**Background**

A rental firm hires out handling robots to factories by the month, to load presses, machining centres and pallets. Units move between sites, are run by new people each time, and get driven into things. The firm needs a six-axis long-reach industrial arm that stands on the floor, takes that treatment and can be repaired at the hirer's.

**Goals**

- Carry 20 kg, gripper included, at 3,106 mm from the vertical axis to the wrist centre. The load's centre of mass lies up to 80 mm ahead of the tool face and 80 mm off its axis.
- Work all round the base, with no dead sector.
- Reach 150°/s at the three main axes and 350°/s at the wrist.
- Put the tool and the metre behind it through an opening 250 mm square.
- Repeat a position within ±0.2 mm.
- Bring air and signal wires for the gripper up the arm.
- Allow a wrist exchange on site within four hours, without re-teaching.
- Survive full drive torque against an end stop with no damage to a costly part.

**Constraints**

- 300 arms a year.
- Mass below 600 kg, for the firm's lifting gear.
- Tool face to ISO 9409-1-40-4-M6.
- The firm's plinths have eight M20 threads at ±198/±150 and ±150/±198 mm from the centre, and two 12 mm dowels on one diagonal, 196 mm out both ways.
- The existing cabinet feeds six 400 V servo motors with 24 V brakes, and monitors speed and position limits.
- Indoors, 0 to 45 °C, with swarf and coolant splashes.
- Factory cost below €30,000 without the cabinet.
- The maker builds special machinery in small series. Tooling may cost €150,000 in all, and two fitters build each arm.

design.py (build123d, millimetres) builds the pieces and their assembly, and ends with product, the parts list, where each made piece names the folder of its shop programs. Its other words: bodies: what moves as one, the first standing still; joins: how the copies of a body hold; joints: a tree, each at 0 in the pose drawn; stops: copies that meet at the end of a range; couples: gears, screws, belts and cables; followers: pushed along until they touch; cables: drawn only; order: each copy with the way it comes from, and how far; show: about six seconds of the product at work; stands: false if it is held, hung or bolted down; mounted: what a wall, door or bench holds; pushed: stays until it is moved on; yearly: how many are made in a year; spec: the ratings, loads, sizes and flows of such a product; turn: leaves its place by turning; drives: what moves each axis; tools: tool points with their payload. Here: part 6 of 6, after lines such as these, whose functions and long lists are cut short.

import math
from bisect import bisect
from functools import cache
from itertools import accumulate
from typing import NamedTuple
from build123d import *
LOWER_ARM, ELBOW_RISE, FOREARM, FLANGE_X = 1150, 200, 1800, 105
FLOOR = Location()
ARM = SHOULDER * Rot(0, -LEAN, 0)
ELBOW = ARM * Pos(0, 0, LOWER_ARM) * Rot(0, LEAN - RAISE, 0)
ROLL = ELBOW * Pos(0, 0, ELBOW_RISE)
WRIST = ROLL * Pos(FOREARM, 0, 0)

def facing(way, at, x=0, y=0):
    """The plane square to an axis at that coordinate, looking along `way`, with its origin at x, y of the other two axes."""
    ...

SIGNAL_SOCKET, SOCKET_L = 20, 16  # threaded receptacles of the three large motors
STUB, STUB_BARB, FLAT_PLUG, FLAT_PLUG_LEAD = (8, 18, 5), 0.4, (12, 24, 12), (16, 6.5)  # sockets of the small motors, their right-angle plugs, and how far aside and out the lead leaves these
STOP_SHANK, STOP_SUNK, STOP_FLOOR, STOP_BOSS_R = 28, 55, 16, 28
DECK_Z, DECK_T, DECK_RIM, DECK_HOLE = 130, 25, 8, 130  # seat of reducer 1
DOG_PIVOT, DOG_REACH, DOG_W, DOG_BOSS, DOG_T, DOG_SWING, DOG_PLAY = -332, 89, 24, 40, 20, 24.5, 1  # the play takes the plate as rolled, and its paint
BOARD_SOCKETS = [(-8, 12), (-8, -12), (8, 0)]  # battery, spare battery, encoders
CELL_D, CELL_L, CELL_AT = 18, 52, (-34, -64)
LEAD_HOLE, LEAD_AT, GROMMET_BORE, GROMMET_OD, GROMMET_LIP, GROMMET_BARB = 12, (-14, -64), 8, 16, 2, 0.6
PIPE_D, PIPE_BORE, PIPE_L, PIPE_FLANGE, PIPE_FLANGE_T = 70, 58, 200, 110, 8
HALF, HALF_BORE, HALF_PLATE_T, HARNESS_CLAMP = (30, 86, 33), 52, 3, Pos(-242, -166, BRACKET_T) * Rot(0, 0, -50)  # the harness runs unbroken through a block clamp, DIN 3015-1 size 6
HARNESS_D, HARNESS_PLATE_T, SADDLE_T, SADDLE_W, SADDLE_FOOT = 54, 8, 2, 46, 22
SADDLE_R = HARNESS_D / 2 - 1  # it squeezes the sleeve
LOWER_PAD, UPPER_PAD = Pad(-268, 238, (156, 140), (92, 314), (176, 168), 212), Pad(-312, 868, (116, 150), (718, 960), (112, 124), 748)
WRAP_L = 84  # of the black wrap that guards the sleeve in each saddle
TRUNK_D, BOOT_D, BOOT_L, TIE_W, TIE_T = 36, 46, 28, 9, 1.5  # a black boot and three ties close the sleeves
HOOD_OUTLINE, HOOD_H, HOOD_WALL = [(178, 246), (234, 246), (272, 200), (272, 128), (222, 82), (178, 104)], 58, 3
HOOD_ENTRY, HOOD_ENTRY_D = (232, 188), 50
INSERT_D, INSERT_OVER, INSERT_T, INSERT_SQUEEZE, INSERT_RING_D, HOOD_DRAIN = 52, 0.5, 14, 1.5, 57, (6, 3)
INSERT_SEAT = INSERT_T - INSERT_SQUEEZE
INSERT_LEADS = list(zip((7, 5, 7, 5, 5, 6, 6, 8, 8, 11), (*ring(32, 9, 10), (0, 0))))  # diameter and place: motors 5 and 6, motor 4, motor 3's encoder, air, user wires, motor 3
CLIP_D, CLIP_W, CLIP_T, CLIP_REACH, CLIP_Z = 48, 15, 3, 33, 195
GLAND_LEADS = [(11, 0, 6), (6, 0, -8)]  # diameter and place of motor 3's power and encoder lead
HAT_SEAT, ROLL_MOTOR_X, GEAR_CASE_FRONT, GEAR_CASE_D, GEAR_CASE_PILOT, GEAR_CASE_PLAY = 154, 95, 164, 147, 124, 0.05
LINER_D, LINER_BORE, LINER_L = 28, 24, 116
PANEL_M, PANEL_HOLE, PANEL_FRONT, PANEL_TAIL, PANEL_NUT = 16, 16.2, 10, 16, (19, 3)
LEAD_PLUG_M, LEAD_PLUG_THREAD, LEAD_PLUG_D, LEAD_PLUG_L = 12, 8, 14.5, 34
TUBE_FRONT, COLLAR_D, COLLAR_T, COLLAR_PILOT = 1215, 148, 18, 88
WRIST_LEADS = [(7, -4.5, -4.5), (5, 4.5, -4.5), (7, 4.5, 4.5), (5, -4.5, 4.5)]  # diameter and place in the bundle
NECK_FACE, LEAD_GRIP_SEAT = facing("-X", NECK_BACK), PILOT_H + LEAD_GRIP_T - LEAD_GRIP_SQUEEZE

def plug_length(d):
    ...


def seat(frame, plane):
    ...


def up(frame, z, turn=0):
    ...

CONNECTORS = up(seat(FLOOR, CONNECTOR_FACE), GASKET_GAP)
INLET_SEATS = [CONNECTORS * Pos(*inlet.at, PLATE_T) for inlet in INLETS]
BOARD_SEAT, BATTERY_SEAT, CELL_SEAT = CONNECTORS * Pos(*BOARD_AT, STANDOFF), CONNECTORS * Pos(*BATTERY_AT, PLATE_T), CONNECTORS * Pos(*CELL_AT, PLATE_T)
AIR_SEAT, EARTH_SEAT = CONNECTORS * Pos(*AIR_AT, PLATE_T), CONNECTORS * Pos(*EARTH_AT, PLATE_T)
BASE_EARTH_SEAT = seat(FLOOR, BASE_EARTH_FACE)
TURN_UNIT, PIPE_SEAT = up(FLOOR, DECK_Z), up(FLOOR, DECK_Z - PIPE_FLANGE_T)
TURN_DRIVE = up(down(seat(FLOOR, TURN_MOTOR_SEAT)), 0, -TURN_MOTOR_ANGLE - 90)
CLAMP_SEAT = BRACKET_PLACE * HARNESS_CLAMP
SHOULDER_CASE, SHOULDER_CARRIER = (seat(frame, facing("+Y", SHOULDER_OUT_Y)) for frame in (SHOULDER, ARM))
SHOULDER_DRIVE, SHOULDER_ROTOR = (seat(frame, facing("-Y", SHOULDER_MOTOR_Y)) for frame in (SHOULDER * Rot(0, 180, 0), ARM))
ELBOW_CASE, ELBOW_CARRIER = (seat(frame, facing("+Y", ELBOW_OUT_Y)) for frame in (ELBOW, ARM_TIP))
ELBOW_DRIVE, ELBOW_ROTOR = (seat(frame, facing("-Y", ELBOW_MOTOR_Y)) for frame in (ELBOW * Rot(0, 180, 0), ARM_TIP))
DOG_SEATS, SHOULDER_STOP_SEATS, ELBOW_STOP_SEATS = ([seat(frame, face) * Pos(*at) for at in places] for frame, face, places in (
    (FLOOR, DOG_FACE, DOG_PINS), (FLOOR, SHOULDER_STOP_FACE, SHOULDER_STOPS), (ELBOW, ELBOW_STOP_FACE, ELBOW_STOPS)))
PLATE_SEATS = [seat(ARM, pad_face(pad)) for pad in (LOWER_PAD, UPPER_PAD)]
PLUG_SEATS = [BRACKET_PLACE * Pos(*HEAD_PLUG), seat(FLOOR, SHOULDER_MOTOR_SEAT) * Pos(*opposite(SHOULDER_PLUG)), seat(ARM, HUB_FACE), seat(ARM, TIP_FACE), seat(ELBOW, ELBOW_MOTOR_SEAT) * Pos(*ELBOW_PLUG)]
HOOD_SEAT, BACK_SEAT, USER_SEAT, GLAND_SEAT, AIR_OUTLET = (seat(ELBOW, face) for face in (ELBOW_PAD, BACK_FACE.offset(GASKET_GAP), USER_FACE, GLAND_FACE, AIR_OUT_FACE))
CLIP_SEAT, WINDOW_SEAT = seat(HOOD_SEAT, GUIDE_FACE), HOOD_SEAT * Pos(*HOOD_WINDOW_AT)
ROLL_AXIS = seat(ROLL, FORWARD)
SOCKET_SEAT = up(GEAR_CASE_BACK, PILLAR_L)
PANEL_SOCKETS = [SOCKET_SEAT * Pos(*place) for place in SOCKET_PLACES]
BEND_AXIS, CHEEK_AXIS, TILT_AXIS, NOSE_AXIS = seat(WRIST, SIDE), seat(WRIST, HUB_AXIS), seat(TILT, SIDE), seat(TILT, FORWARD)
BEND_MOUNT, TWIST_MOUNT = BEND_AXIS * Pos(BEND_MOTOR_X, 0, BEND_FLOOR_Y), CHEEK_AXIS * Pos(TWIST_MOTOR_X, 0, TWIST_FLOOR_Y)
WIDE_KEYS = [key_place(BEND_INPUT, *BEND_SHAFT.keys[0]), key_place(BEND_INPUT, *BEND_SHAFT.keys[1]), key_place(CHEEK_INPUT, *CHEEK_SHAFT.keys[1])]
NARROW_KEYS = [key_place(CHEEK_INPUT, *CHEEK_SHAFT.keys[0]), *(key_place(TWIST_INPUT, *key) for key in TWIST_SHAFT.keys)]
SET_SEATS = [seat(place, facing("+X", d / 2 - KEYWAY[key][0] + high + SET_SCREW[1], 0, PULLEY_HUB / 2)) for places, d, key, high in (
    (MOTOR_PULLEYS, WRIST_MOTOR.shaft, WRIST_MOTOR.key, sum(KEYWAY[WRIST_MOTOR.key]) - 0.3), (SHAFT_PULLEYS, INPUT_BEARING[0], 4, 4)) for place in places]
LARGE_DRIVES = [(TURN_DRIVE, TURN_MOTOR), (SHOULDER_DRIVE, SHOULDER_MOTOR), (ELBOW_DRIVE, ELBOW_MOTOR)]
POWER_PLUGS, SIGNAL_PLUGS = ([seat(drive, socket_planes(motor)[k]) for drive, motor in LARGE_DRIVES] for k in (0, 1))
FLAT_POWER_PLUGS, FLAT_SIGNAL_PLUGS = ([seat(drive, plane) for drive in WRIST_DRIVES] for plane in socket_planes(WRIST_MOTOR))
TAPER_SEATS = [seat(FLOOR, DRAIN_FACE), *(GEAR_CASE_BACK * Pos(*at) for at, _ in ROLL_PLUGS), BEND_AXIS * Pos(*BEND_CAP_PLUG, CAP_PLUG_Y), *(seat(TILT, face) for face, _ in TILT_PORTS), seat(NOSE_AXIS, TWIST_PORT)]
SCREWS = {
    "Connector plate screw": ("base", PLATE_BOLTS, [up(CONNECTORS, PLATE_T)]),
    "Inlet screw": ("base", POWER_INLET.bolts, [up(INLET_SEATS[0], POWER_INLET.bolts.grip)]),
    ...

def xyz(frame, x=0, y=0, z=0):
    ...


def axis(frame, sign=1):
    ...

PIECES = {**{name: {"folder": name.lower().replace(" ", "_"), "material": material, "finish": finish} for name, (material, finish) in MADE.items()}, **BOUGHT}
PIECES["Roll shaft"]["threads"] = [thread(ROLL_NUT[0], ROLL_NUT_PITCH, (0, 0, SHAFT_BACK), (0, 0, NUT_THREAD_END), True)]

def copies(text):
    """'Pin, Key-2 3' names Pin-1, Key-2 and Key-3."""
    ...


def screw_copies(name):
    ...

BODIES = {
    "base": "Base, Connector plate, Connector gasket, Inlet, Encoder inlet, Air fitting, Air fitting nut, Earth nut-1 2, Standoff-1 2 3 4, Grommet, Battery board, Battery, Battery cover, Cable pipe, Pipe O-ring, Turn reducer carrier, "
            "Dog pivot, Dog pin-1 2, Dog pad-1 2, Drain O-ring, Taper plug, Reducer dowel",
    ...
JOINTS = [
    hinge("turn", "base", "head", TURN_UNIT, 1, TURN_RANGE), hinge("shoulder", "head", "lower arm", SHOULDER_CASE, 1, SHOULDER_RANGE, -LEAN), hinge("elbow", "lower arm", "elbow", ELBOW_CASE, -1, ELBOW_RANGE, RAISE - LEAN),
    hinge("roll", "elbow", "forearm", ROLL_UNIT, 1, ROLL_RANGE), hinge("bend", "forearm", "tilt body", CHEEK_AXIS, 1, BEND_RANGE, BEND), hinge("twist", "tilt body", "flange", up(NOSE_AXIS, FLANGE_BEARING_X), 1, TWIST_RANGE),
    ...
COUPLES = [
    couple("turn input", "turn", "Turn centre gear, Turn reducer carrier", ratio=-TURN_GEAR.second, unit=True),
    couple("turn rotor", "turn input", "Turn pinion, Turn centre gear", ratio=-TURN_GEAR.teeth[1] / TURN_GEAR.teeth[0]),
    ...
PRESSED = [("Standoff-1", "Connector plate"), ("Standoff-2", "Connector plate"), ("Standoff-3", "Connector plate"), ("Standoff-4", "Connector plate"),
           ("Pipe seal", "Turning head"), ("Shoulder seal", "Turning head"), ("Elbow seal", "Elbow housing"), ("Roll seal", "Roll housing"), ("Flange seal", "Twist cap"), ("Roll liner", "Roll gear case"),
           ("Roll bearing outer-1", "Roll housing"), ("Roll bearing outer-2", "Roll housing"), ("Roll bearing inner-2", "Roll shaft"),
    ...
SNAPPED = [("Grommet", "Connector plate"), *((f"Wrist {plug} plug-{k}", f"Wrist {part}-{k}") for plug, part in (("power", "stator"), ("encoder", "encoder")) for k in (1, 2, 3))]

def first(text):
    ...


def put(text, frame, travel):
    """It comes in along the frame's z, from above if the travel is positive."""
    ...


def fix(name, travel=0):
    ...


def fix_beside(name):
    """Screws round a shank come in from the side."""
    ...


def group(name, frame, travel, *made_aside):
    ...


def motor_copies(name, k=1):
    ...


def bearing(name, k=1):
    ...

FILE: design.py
def large_motor(name, k, plug, drive, *on_shaft):
    """The gear, its seal if it has one, and its screw go on the motor first."""
    return [*group(f"{name} motor", drive, -400, first(motor_copies(name)), *(put(piece, drive, 80) for piece in on_shaft[:-1]), fix(on_shaft[-1])), fix(f"{name} motor screw"),
            put(plug, POWER_PLUGS[k - 1], 40), put(f"Encoder plug-{k}", SIGNAL_PLUGS[k - 1], 40)]


def reducer(name, inputs, k, case, travel):
    """The dowels are pressed into the carrier and the case's flange on the bench."""
    return [*group(f"{name} reducer", case, travel, first(f"{name} reducer case, {name} reducer carrier, {name} {inputs}"), put(f"Reducer dowel-{2 * k - 1}", case, -30), put(f"Reducer dowel-{2 * k}", case, 30)),
            fix(f"{name} case screw")]


def stop_pins(name, seats):
    return [*(put(f"{name} {piece}-{k}", place, STOP_SUNK + 20) for k, place in enumerate(seats, 1) for piece in ("pin", "pad")), fix(f"{name} pin screw")]


def grease_plugs(*numbers):
    return [put(f"{name}-{k}", PLUG_SEATS[k - 1], 60) for k in numbers for name in ("Plug ring", "Grease plug")]


def taper_plugs(*numbers):
    return [put(f"Taper plug-{k}", TAPER_SEATS[k - 1], 30) for k in numbers]


def flat_plugs(k):
    return [put(f"Wrist power plug-{k}", FLAT_POWER_PLUGS[k - 1], 20), put(f"Wrist encoder plug-{k}", FLAT_SIGNAL_PLUGS[k - 1], 20)]


def belt_drive(name, k, mount):
    # The belt is a closed loop: it goes over the pulleys while the loose motor is pushed toward the wrist, and the slots then tension it
    return [*group(f"{name} motor", mount, 200, first(motor_copies("Wrist", k + 1)), put(f"Motor plate-{k}", mount, 50), fix(f"{name} motor screw"), put(f"Motor pulley-{k}", mount, 40), put(f"Set screw-{k}", SET_SEATS[k - 1], 20),
                   *flat_plugs(k + 1)),
            put(f"Spacer ring-{k}", mount, 40), put(f"Key 4-{k + 1}", WIDE_KEYS[k], 20), put(f"Shaft pulley-{k}", mount, 40), put(f"Set screw-{k + 2}", SET_SEATS[k + 1], 20),
            {"put": [f"{name} belt-1"], "in_place": "wound"}, fix(f"{name} plate screw"), put(f"Wrist gasket-{k}", mount, 60), put(f"Wrist cover-{k}", mount, 60), fix(f"{name} cover screw")]


TWIST_UNIT_STEPS = [
    first("Twist housing"), *taper_plugs(7), put("Outer shim", NOSE_AXIS, 30),
    *group("tool flange", NOSE_AXIS, 80, first("Tool flange"), put("Inner shim", NOSE_AXIS, -30), put(bearing("Flange"), NOSE_AXIS, -30), put("Twist ring", NOSE_AXIS, -30), fix("Twist ring screw"),
           put("Twist flexspline", NOSE_AXIS, -30), put("Washer ring", NOSE_AXIS, -50), fix("Twist boss screw")),
    *group("twist cap", NOSE_AXIS, 40, first("Twist cap"), put("Flange seal", NOSE_AXIS, 30)), fix("Twist cap screw"), put("Twist circular spline", NOSE_AXIS, -40),
    *group("twist shaft", NOSE_AXIS, -60, first("Twist shaft"), put("Key 3-3", NARROW_KEYS[2], 20), put(bearing("Twist", 2), NOSE_AXIS, -60), put("Twist spacer", NOSE_AXIS, -50), put("Twist carrier", NOSE_AXIS, -60),
           put(bearing("Twist", 1), NOSE_AXIS, -40), put("Twist wave generator", NOSE_AXIS, 30), put("End washer-3", NOSE_AXIS, 20), fix("Wave end screw"), put("Spacer ring-3", NOSE_AXIS, -40), put("Mitre shim-2", NOSE_AXIS, -40),
           put("Key 3-2", NARROW_KEYS[1], 20), put("Mitre gear-2", NOSE_AXIS, -40), put("End washer-2", NOSE_AXIS, -20), fix("Mitre end screw")),
    fix("Twist spline screw"),
]
BEND_CARTRIDGE_STEPS = [  # pressed on the bench, where a tube backs the input bearing's inner ring through the cap; in the wrist, the pilot bearing slides into the clamp ring and floats
    first("Bend cap"), put(bearing("Input", 1), BEND_AXIS, -30), put("Wave seal", BEND_AXIS, -20), *taper_plugs(4),
    *group("bend shaft", BEND_AXIS, -60, first("Bend shaft"), put("Key 4-1", WIDE_KEYS[0], 20), put("Bend wave generator", BEND_AXIS, -50), put("Bend spacer", BEND_AXIS, -40), put(bearing("Pilot"), BEND_AXIS, -20)),
]
WRIST_STEPS = [  # the faces that close its grease rooms go together with liquid gasket
    first("Wrist housing"),
    *group("tilt body", ROLL_AXIS, 200, first("Tilt body"), put(bearing("Bend"), BEND_AXIS, 30), put("Bend seal", BEND_AXIS, 30), put(bearing("Cheek"), CHEEK_AXIS, 30), put("Cheek seal", CHEEK_AXIS, 30),
           put("Nose dowel", NOSE_AXIS, 20), *taper_plugs(5, 6)),
    put("Friction shim", BEND_AXIS, 60), put("Bend flexspline", BEND_AXIS, 60), put("Bend clamp ring", BEND_AXIS, 70), fix("Bend boss screw", 70),
    put("Bend sleeve", BEND_AXIS, 80), fix("Bend sleeve screw"), put("Bend circular spline", BEND_AXIS, 50),
    *group("bend cartridge", BEND_AXIS, 80, *BEND_CARTRIDGE_STEPS), fix("Bend spline screw"),
    *group("cheek shaft", CHEEK_AXIS, 100, first("Twist sleeve"), put("Cheek shim", CHEEK_AXIS, -30), put("Input seal", CHEEK_AXIS, -30),
           *group("cheek shaft and bearing", CHEEK_AXIS, -90, first("Cheek shaft"), put(bearing("Input", 2), CHEEK_AXIS, 80)), put(bearing("Input", 3), CHEEK_AXIS, 30),
           put("Mitre shim", CHEEK_AXIS, -40), put("Key 3-1", NARROW_KEYS[0], 20), put("Mitre gear", CHEEK_AXIS, -40), put("End washer", CHEEK_AXIS, -20), fix("Cheek end screw")),
    fix("Twist sleeve screw"),
    *group("twist unit", NOSE_AXIS, 100, *TWIST_UNIT_STEPS), fix("Nose screw"),
    *belt_drive("Bend", 1, BEND_MOUNT), *belt_drive("Twist", 2, TWIST_MOUNT), put("Lead grip", ROLL_AXIS, -40), put("Forearm dowel-3", ROLL_AXIS, -30),
]
ROLL_UNIT_STEPS = [  # on the bench, where the nut's preload is set
    first("Roll housing"), put(bearing("Roll", 2), ROLL_AXIS, 60), put("Roll seal", ROLL_AXIS, 40),
    *group("roll shaft", ROLL_AXIS, 160, first("Roll shaft"), put("Liner seal", ROLL_AXIS, -30), put("Forearm dowel-2", ROLL_AXIS, 30)),
    put(bearing("Roll", 1), ROLL_AXIS, -80), put("Roll locknut", ROLL_AXIS, -60), put("Roll circular spline", ROLL_AXIS, -50), fix("Roll output screw"), put("Forearm dowel-4", ROLL_AXIS, -30),
]
ROLL_GEAR_STEPS = [
    first("Roll wave generator"), put(bearing("Wheel"), ROLL_AXIS, -30), put(bearing("Wave"), ROLL_AXIS, 20), put("Roll wheel", ROLL_AXIS, -30), fix("Roll wheel screw"), put("Roll gear case", ROLL_AXIS, -80),
    put("Roll flexspline", ROLL_AXIS, 60), fix("Roll unit screw"), put("Roll liner", ROLL_AXIS, -130), *taper_plugs(2, 3),
]
SOCKET_STEPS = [first("Socket plate"), put("Power socket-1 2, Encoder socket-1 2", SOCKET_SEAT, -30), put("Socket nut-1 2 3 4", SOCKET_SEAT, 20)]
ORDER = [
    first("Base"), fix("Base earth screw"), put("Earth nut-2", FLOOR, 30), *taper_plugs(1), put("Drain O-ring", FLOOR, 130),
    put("Stop dog", FLOOR, 30), put("Dog pivot", FLOOR, 60), *stop_pins("Dog", DOG_SEATS),
    *group("head", FLOOR, 300, first("Turning head"), put("Pipe seal", FLOOR, -80), put("Turn O-ring", FLOOR, -30), *reducer("Turn", "centre gear", 1, TURN_UNIT, -100)),
    fix("Turn carrier screw"),
    *group("pipe", FLOOR, -340, first("Cable pipe"), {"put": ["Pipe O-ring-1"], "in_place": "opened"}),  # the O-ring is stretched over the pipe
    fix("Pipe screw"), *grease_plugs(1, 2), put("Turn motor O-ring", FLOOR, 30),
    *large_motor("Turn", 1, "Power plug-1", TURN_DRIVE, "Turn pinion", "Turn pinion screw"),
    put("Shoulder O-ring", SHOULDER_CASE, -40), *reducer("Shoulder", "crank-1 2 3", 2, SHOULDER_CASE, -200), *stop_pins("Stop", SHOULDER_STOP_SEATS),
    *group("arm", SHOULDER_CASE, -200, first("Lower arm"), put("Shoulder carrier O-ring, Elbow carrier O-ring, Core plug-1 2", SHOULDER_CASE, 120)), fix("Shoulder carrier screw"), *grease_plugs(3),
    put("Shoulder seal", SHOULDER_DRIVE, -50), *large_motor("Shoulder", 2, "Shoulder plug", SHOULDER_DRIVE, "Shoulder input gear", "Shoulder screw seal", "Shoulder gear screw"),
    *group("elbow", ELBOW_CASE, 200, first("Elbow housing"), put("Elbow O-ring", ELBOW_CASE, -40), *reducer("Elbow", "crank-1 2 3", 3, ELBOW_CASE, -120),
           *stop_pins("Elbow stop", ELBOW_STOP_SEATS), *grease_plugs(5), put("User socket, Air outlet, Forearm dowel", USER_SEAT, 40), put("Cable gland", GLAND_SEAT, 30)),
    fix("Elbow carrier screw"), *grease_plugs(4),
    put("Elbow seal", ELBOW_DRIVE, -50), *large_motor("Elbow", 3, "Power plug-2", ELBOW_DRIVE, "Elbow input gear", "Elbow screw seal", "Elbow gear screw"),
    *group("roll unit", ROLL_AXIS, 220, *ROLL_UNIT_STEPS), fix("Roll housing screw", 90),
    *group("roll gear", ROLL_AXIS, -350, *ROLL_GEAR_STEPS), fix("Gear case screw", 320), put("Roll motor O-ring", ROLL_AXIS, -240),
    *group("roll motor", ROLL_AXIS, -280, first(motor_copies("Wrist")), put("Roll pinion", ROLL_AXIS, 40), fix("Roll pinion screw"), *flat_plugs(1)), fix("Roll motor screw", 260),
    put("Pillar-1 2", SOCKET_SEAT, 240), *group("sockets", SOCKET_SEAT, 200, *SOCKET_STEPS), fix("Socket plate screw", 180),

    put("Forearm tube", ROLL_AXIS, 60), *fix_beside("Flare screw"),
    *group("wrist", ROLL_AXIS, 60, *WRIST_STEPS), *fix_beside("Collar screw"), put("Power lead plug-1 2, Encoder lead plug-1 2", SOCKET_SEAT, 160),
    put("Back gasket", BACK_SEAT, 40), put("Back cover", BACK_SEAT, 40), fix("Back cover screw"),
    put("Hood insert", HOOD_SEAT, 40), put("Harness guide", HOOD_SEAT, 40), fix("Guide screw"), put("Harness hood", HOOD_SEAT, 240), fix("Hood screw", 90), put("Harness clip", CLIP_SEAT, 40), fix("Clip screw"),
    put("Lower harness plate, Upper harness plate", PLATE_SEATS[0], 40), fix("Lower plate screw"), fix("Upper plate screw"), put("Harness saddle-1 2", PLATE_SEATS[0], 40), fix("Saddle screw"),
    put("Harness bracket", FLOOR, 80), fix("Bracket screw"), put("Clamp half", FLOOR, 50), put("Clamp half-2", FLOOR, 50), put("Clamp plate", FLOOR, 30), fix("Clamp screw"),
    put("Connector gasket", CONNECTORS, 40),
    *group("connectors", CONNECTORS, 60, first("Connector plate"), put("Standoff-1 2 3 4", CONNECTORS, -20), put("Grommet", CONNECTORS, 20), put("Inlet, Encoder inlet", CONNECTORS, 40), fix("Inlet screw"), fix("Encoder inlet screw"),
           put("Air fitting", CONNECTORS, 30), put("Air fitting nut", CONNECTORS, -30), fix("Earth screw"), put("Earth nut", CONNECTORS, -30),
           put("Battery board", CONNECTORS, 30), fix("Board screw"), put("Battery", CONNECTORS, 30), fix("Battery screw")),
    fix("Connector plate screw"), put("Battery cover", CONNECTORS, 100), fix("Battery cover screw"),
]


SLEEVE, WRAP, TIE, LEAD_WIRE, EARTH_WIRE = "#b9b6b2 fabric", "black fabric", "#8f8c88 plastic", "black rubber", "green plastic"


def cable(d, finish, *stations):
    """Each station is (body, place) or (body, place, way); between two neighbours the way follows them."""
    at = [station[1].position for station in stations]
    through = []
    for k, (body, _, *way) in enumerate(stations):
        heading = Vector(*way[0]) if way else sum(((at[i + 1] - at[i]).normalized() for i in (k - 1, k) if 0 <= i < len(at) - 1), Vector())
        through.append([body, [round(v, 1) for v in at[k]], [round(v, 3) for v in heading.normalized()]])
    return {"d": d, "finish": finish, "through": through}


def via(body, frame, *points):
    """Stations as (x, y, z) in that frame; three more numbers give the way."""
    return [(body, frame * Pos(*p[:3]), *([list((frame * Pos(*p[3:])).position - frame.position)] if p[3:] else [])) for p in points]


def terminal(body, frame, z, sign):
    return body, up(frame, z), axis(frame, sign)


def plug_end(body, plugs, k, sign=-1):
    return terminal(body, plugs[k], plug_length(LARGE_DRIVES[k][1].socket if plugs is POWER_PLUGS else SIGNAL_SOCKET), sign)


def inlet_back(k, high, sign=-1):
    return terminal("base", INLET_SEATS[k] * Pos(high, 0), -16, sign)


def flat_plug_end(body, plug):
    aside, out = FLAT_PLUG_LEAD
    return terminal(body, seat(plug, facing("-Y", -aside, 0, out)), 0, -1)


def hood_lead(k, points, *ends, finish=LEAD_WIRE):
    """Out of the sleeve, through its hole in the hood's insert, and on by these points of the elbow; the first lies under the hood."""
    d, (u, v) = INSERT_LEADS[k]
    under_hood, *inside = via("elbow", ELBOW, *points)
    return cable(d, finish, *via("elbow", HOOD_SEAT * Pos(*HOOD_ENTRY), (u, v, HOOD_H, -0.15, -0.85, -1)), under_hood, *(terminal("elbow", WINDOW_SEAT * Pos(u, v), z, -1) for z in (INSERT_SQUEEZE, -INSERT_SEAT)), *inside, *ends)


def socket_lead(k, points):
    return hood_lead(k, points, terminal("elbow", PANEL_SOCKETS[k], -PANEL_TAIL, 1))


def wrist_lead(k, behind, inside, plug):
    """From its plug in the elbow through the liner, the tube and the grip in the neck."""
    d, u, v = WRIST_LEADS[k]
    return cable(d, LEAD_WIRE, terminal("elbow", PANEL_SOCKETS[k], PANEL_FRONT + LEAD_PLUG_L, 1), *via("elbow", ROLL, *behind, (ROLL_MOTOR_X, u, v, 1, 0, 0), (ROLL_MOTOR_X + LINER_L, u, v, 1, 0, 0)),
                 *via("forearm", ROLL, (700, 2 * u, 2 * v - 20), (TUBE_FRONT, u, v, 1, 0, 0), (TUBE_FRONT + LEAD_GRIP_SEAT, u, v, 1, 0, 0)), *via("forearm", WRIST, *inside), flat_plug_end("forearm", plug))


def through_gland(k):
    d, *place = GLAND_LEADS[k]
    return [terminal("elbow", GLAND_SEAT * Pos(*place), z, 1) for z in (-10, 22)]


def through_pipe(d, finish, place, first, under, over=(), *end):
    return cable(d, finish, first, *via("base", FLOOR, *under, (*place, DECK_Z - PIPE_FLANGE_T, 0, 0, 1)), *via("head", FLOOR, (*place, PIPE_TOP, 0, 0, 1), *over), *end)


def clamp_end(side):
    return via("head", CLAMP_SEAT, (side * HALF[0], 0, HALF[2], 1, 0, 0))[0]


def wrap_end(pad, side):
    return via("lower arm", ARM, (0, pad.y - HARNESS_PLATE_T - SADDLE_R, pad.saddle + side * WRAP_L / 2, 0, 0, 1))[0]


def band(body, frame, at, way, width=TIE_W):
    """The stations at both edges of a band round a sleeve."""
    return via(body, frame, *((*(Vector(*at) + Vector(*way).normalized() * side * width / 2), *way) for side in (-1, 1)))


TRUNK_AT, PIPE_TOP = (-9, -5), DECK_Z - PIPE_FLANGE_T + PIPE_L
TRUNK_BOOT, LOOP_TIE = band("head", FLOOR, (-232, 8, 453), (-0.8, -0.15, -0.6), BOOT_L), band("head", FLOOR, (-98, -284, 400), (0.9, -0.35, 0.3))
ELBOW_TIE, SLEEVE_END_TIE = band("lower arm", ARM, (19, -416, 1096), (0.7, -0.2, 0.7)), band("elbow", ELBOW, (190, -452, 48), (0.7, 0.2, 0.7))
#   Power inlet: six three-phase servo outputs, 400 V, against a back EMF of 320 V at top speed. Rated 12.4, 22.7, 7.6, 1.4, 1.4 and 1.4 A; limited to 35, 56, 19, 2.6, 2.8 and 1.8 A for 3 s, which give the peak torques.
#     It also has six 24 V brake outputs (1 A each for axes 1 to 3, 0.3 A for 4 to 6) and earth. The cabinet's two-channel stop circuit opens the servo contactors and the brake outputs, and the spring brakes close.
#     Earth goes to a stud in the connector plate and to one in the base. A core in each motor's lead earths the motor, and with it the head, the elbow and the wrist; the lower arm carries only sheathed leads in their sleeve.
#   Encoder inlet: 5 V 1.5 A, one serial pair for each absolute encoder, and 17 user wires. The battery board adds 3.6 V, 0.3 mA, through one diode for each of its two battery sockets.
#   Motors 1 and 2 have a power-and-brake lead (6 mm2) and an encoder lead each, straight from the inlets through the hollow of axis 1. A power trunk, an encoder trunk and the air hose rise beside them.
#   Those three run unbroken in a sleeve: through the clamp on the head, clear of the lower arm, and through both saddles and the clip on the elbow's guide into the hood. There each lead has its own hole in the insert:
#   motor 3 (2.5 mm2) goes on through the gland, motor 4 lies inside the elbow, the user wires end at the capped socket and the air hose at the coupling beside it.
#   The leads of motors 5 and 6 (0.75 mm2) end at the socket plate. From there the wrist's own four, with a plug at each end, lie along the roll axis and twist over the length of the forearm, as far as the grip in the neck.
#   Inside the sleeves the single leads are not drawn
CABLES = [
    through_pipe(20, LEAD_WIRE, (-9, 2.5), inlet_back(0, -34), [(-254, 53, 80), (-170, 22, 52), (-53, 1, 48)]),
    through_pipe(14, LEAD_WIRE, (-9, -15.5), inlet_back(1, -16), [(-282, 3, 118), (-234, -5, 100), (-171, -13, 83), (-42, -17, 69)]),
    through_pipe(8, "black plastic", (-21.5, -8.5), terminal("base", AIR_SEAT, -10, -1), [(-271, 5, 74), (-181, -1, 79), (-62, -7, 80)]),
    through_pipe(14, LEAD_WIRE, (-8, 20), inlet_back(0, -8), [(-266, 63, 102), (-185, 48, 90), (-43, 21, 68)], [(-40, 5, 378), (-115, -65, 369), (-198, -94, 372), (-235, -55, 416)], plug_end("head", POWER_PLUGS, 0)),
    through_pipe(8, LEAD_WIRE, (-20, 14.5), inlet_back(1, 0), [(-286, 15, 130), (-216, 18, 97), (-138, 18, 86), (-46, 15, 86)], [(-36, 8, 352), (-95, -18, 365), (-137, -20, 394), (-186, -19, 474), (-184, 2, 511)], plug_end("head", SIGNAL_PLUGS, 0)),
    through_pipe(14, LEAD_WIRE, (15, 9), inlet_back(0, 14), [(-289, 78, 126), (-207, 68, 78), (-126, 46, 52), (-38, 25, 54)], [(16, 37, 373), (-5, 150, 397), (-63, 186, 444), (-65, 182, 511)], plug_end("head", POWER_PLUGS, 1)),
    through_pipe(8, LEAD_WIRE, (5, 22), inlet_back(1, 12), [(-291, 23, 139), (-224, 36, 98), (-151, 45, 69), (-31, 38, 77)], [(1, 56, 369), (2, 155, 425), (3, 241, 483), (6, 274, 520)], plug_end("head", SIGNAL_PLUGS, 1)),
    cable(3, EARTH_WIRE, inlet_back(0, -50), *via("base", CONNECTORS, (-62, 60, -36)), terminal("base", EARTH_SEAT, -12, 1)),
    cable(3, EARTH_WIRE, inlet_back(0, 34), *via("base", FLOOR, (-324, 90, 141), (-316, 89, 94)), terminal("base", BASE_EARTH_SEAT, -25, 1)),
    *(cable(1.5, finish, terminal("base", CELL_SEAT * Pos(0, 16 + 4 * side), CELL_D + 2, 1), *via("base", BOARD_SEAT, (-32, 16 + 2 * side, 30)), terminal("base", BOARD_SEAT * Pos(*BOARD_SOCKETS[0]) * Pos(0, side), 8, -1))
      for finish, side in (("red plastic", 1.25), ("black plastic", -1.25))),
    cable(3, LEAD_WIRE, terminal("base", BOARD_SEAT * Pos(*BOARD_SOCKETS[2]), 8, 1), *via("base", BOARD_SEAT, (-11, 0, 28)), *via("base", CONNECTORS, (*LEAD_AT, 8, 0, 0, -1), (*LEAD_AT, -10, 0, 0, -1), (14, -28, -50)), inlet_back(1, 24, 1)),
    cable(TRUNK_D, WRAP, *via("head", FLOOR, (*TRUNK_AT, PIPE_TOP, 0, 0, 1), (-57, -19, 439), (-147, 4, 485)), TRUNK_BOOT[0]),
    cable(TRUNK_D, SLEEVE, TRUNK_BOOT[1], *via("head", FLOOR, (-292, -48, 381)), clamp_end(-1)),
    cable(HALF_BORE, WRAP, clamp_end(-1), clamp_end(1), LOOP_TIE[0]),
    cable(2 * SADDLE_R, SLEEVE, LOOP_TIE[1], *via("head", FLOOR, (81, -298, 457)), *via("lower arm", ARM, (-11, -301, 17)), wrap_end(LOWER_PAD, -1)),
    *(cable(2 * SADDLE_R, WRAP, wrap_end(pad, -1), wrap_end(pad, 1)) for pad in (LOWER_PAD, UPPER_PAD)),
    cable(2 * SADDLE_R, SLEEVE, wrap_end(LOWER_PAD, 1), *via("lower arm", ARM, (0, -320, 480)), wrap_end(UPPER_PAD, -1)),
    cable(2 * SADDLE_R, SLEEVE, wrap_end(UPPER_PAD, 1), *via("lower arm", ARM, (-5, -349, 830), (-49, -383, 954), (-36, -398, 1028)), ELBOW_TIE[0]),
    cable(2 * SADDLE_R, SLEEVE, ELBOW_TIE[1], SLEEVE_END_TIE[0]),
    cable(CLIP_D, WRAP, SLEEVE_END_TIE[1], *via("elbow", ELBOW, (225, -428, 105), (233, -373, 168)), *via("elbow", HOOD_SEAT, *((*HOOD_ENTRY, z, 0, 0, -1) for z in (CLIP_Z + CLIP_W, HOOD_H)))),
    cable(BOOT_D, WRAP, *TRUNK_BOOT), *(cable(2 * (SADDLE_R + TIE_T), TIE, *tie) for tie in (LOOP_TIE, ELBOW_TIE, SLEEVE_END_TIE)),
    socket_lead(0, [(246, -147, 184), (219, -32, 119), (180, -2, 111), (111, 36, 106), (72, 39, 162), (80, -2, 227), (71, -31, 246)]),
    socket_lead(1, [(237, -129, 168), (217, -49, 134), (175, 11, 118), (116, 43, 123), (79, 64, 186), (75, 50, 240)]),
    socket_lead(2, [(229, -145, 193), (200, -39, 131), (168, -7, 116), (109, 33, 115), (80, 36, 163), (82, 20, 230)]),
    socket_lead(3, [(217, -130, 170), (201, -51, 131), (160, -10, 109), (105, 27, 111), (64, 35, 165), (71, 5, 219), (68, -9, 243)]),
    hood_lead(4, [(211, -131, 163), (200, -55, 127), (148, -33, 107), (72, -20, 119), (49, -19, 113)], flat_plug_end("elbow", FLAT_SIGNAL_PLUGS[0])),
    hood_lead(5, [(216, -140, 161), (200, -47, 118), (150, -32, 101), (83, -27, 105), (46, -37, 113)], flat_plug_end("elbow", FLAT_POWER_PLUGS[0])),
    hood_lead(6, [(223, -144, 160), (203, -43, 109), (154, -18, 45), (146, 2, 16)], *through_gland(1), *via("elbow", ELBOW, (94, 125, -86), (43, 173, -140), (-40, 203, -163), (-102, 222, -102), (-119, 231, -38)), plug_end("elbow", SIGNAL_PLUGS, 2)),
    hood_lead(7, [(227, -122, 124), (213, -44, 105), (152, -47, 49), (152, -44, 14)], terminal("elbow", AIR_OUTLET, -10, 1), finish="blue plastic"),
    hood_lead(8, [(241, -128, 135), (209, -22, 98), (159, 0, 62), (146, 12, 18)], terminal("elbow", USER_SEAT, -12, 1)),
    hood_lead(9, [(231, -149, 182), (212, -39, 115), (172, -14, 66), (151, -3, -9)], *through_gland(0), *via("elbow", ELBOW, (109, 138, -92), (52, 149, -166), (-30, 164, -178), (-127, 147, -124), (-175, 149, -51)), plug_end("elbow", POWER_PLUGS, 2)),
    wrist_lead(0, [(-42, -26, 24), (-15, -9, -9)], [(-438, -6, -8), (-344, -7, -14), (-281, -7, -50)], FLAT_POWER_PLUGS[1]),
    wrist_lead(1, [(-33, 32, 30), (-10, 21, 3)], [(-443, 17, -21), (-358, 27, -35), (-272, 38, -45)], FLAT_SIGNAL_PLUGS[1]),
    wrist_lead(2, [(-37, 10, 31), (-26, 3, -1)], [(-427, 2, 10), (-359, -1, 48)], FLAT_POWER_PLUGS[2]),
    wrist_lead(3, [(-35, -9, 24), (-3, -6, -2)], [(-447, -24, 17), (-383, -43, 27), (-335, -53, 36)], FLAT_SIGNAL_PLUGS[2]),
]

product = {
    "name": "Six-axis long-reach industrial arm",
    "yearly": 300,
    "pieces": PIECES,
    "bodies": {body: copies(text) + [copy for name, row in SCREWS.items() if row[0] == body for copy in screw_copies(name)] for body, text in BODIES.items()},
    "joins": [[*copies(a), *copies(b), "press"] for a, b in PRESSED] + [[*copies(a), *copies(b), "snap"] for a, b in SNAPPED],
    "joints": JOINTS,
    "couples": COUPLES,
    "followers": [{"joint": "dog", "between": copies("Stop dog, Turning head"), "pushed": True}],
    "stops": [{"joint": "dog", "at": way * DOG_SWING, "between": copies(f"Stop dog, Dog pad-{k}")} for k, way in ((1, 1), (2, -1))],
    "drives": [  # motor torque x ratio x efficiency (0.8 cycloidal, 0.7 strain wave), or the reducer's own rating where that is less
        {"joint": "turn", "by": copies("Turn stator, Turn rotor"), "rated": 1700, "peak": 4900, "speed": 180, "brake": True},
        {"joint": "shoulder", "by": copies("Shoulder stator, Shoulder rotor"), "rated": 3100, "peak": 7800, "speed": 178, "brake": True},
        {"joint": "elbow", "by": copies("Elbow stator, Elbow rotor"), "rated": 1070, "peak": 2690, "speed": 178, "brake": True},
        {"joint": "roll", "by": copies("Wrist stator, Wrist rotor"), "rated": 63, "peak": 137, "speed": 400, "brake": True},
        {"joint": "bend", "by": copies("Wrist stator-2, Wrist rotor-2"), "rated": 63, "peak": 137, "speed": 400, "brake": True},
        {"joint": "twist", "by": copies("Wrist stator-3, Wrist rotor-3"), "rated": 25, "peak": 56, "speed": 600, "brake": True, "with": "bend"},
    ],
    "tools": [{"on": "Tool flange-1", "at": xyz(NOSE_AXIS, z=FLANGE_X), "payload_kg": 20}],
    "cables": CABLES,
    "order": ORDER,
    "show": [
        {"move": {"turn": -35, "shoulder": 62, "elbow": -4, "bend": 28, "twist": 90}, "seconds": 1.4},
        {"move": {"turn": -35, "shoulder": 30, "elbow": 0, "bend": -8, "twist": 90}, "seconds": 0.8},
        {"move": {"turn": 150, "shoulder": 40, "elbow": 25, "roll": 180, "bend": -150, "twist": -270}, "seconds": 2.2},
        {"move": {"turn": 0, "shoulder": 0, "elbow": 0, "roll": 0, "bend": 0, "twist": 0}, "seconds": 2},
    ],
    "stands": False,
    "mounted": ["Base-1"],
    "spec": {"grams": 495000, "mates": [["Tool flange-1", "PCD 40"]]},
}
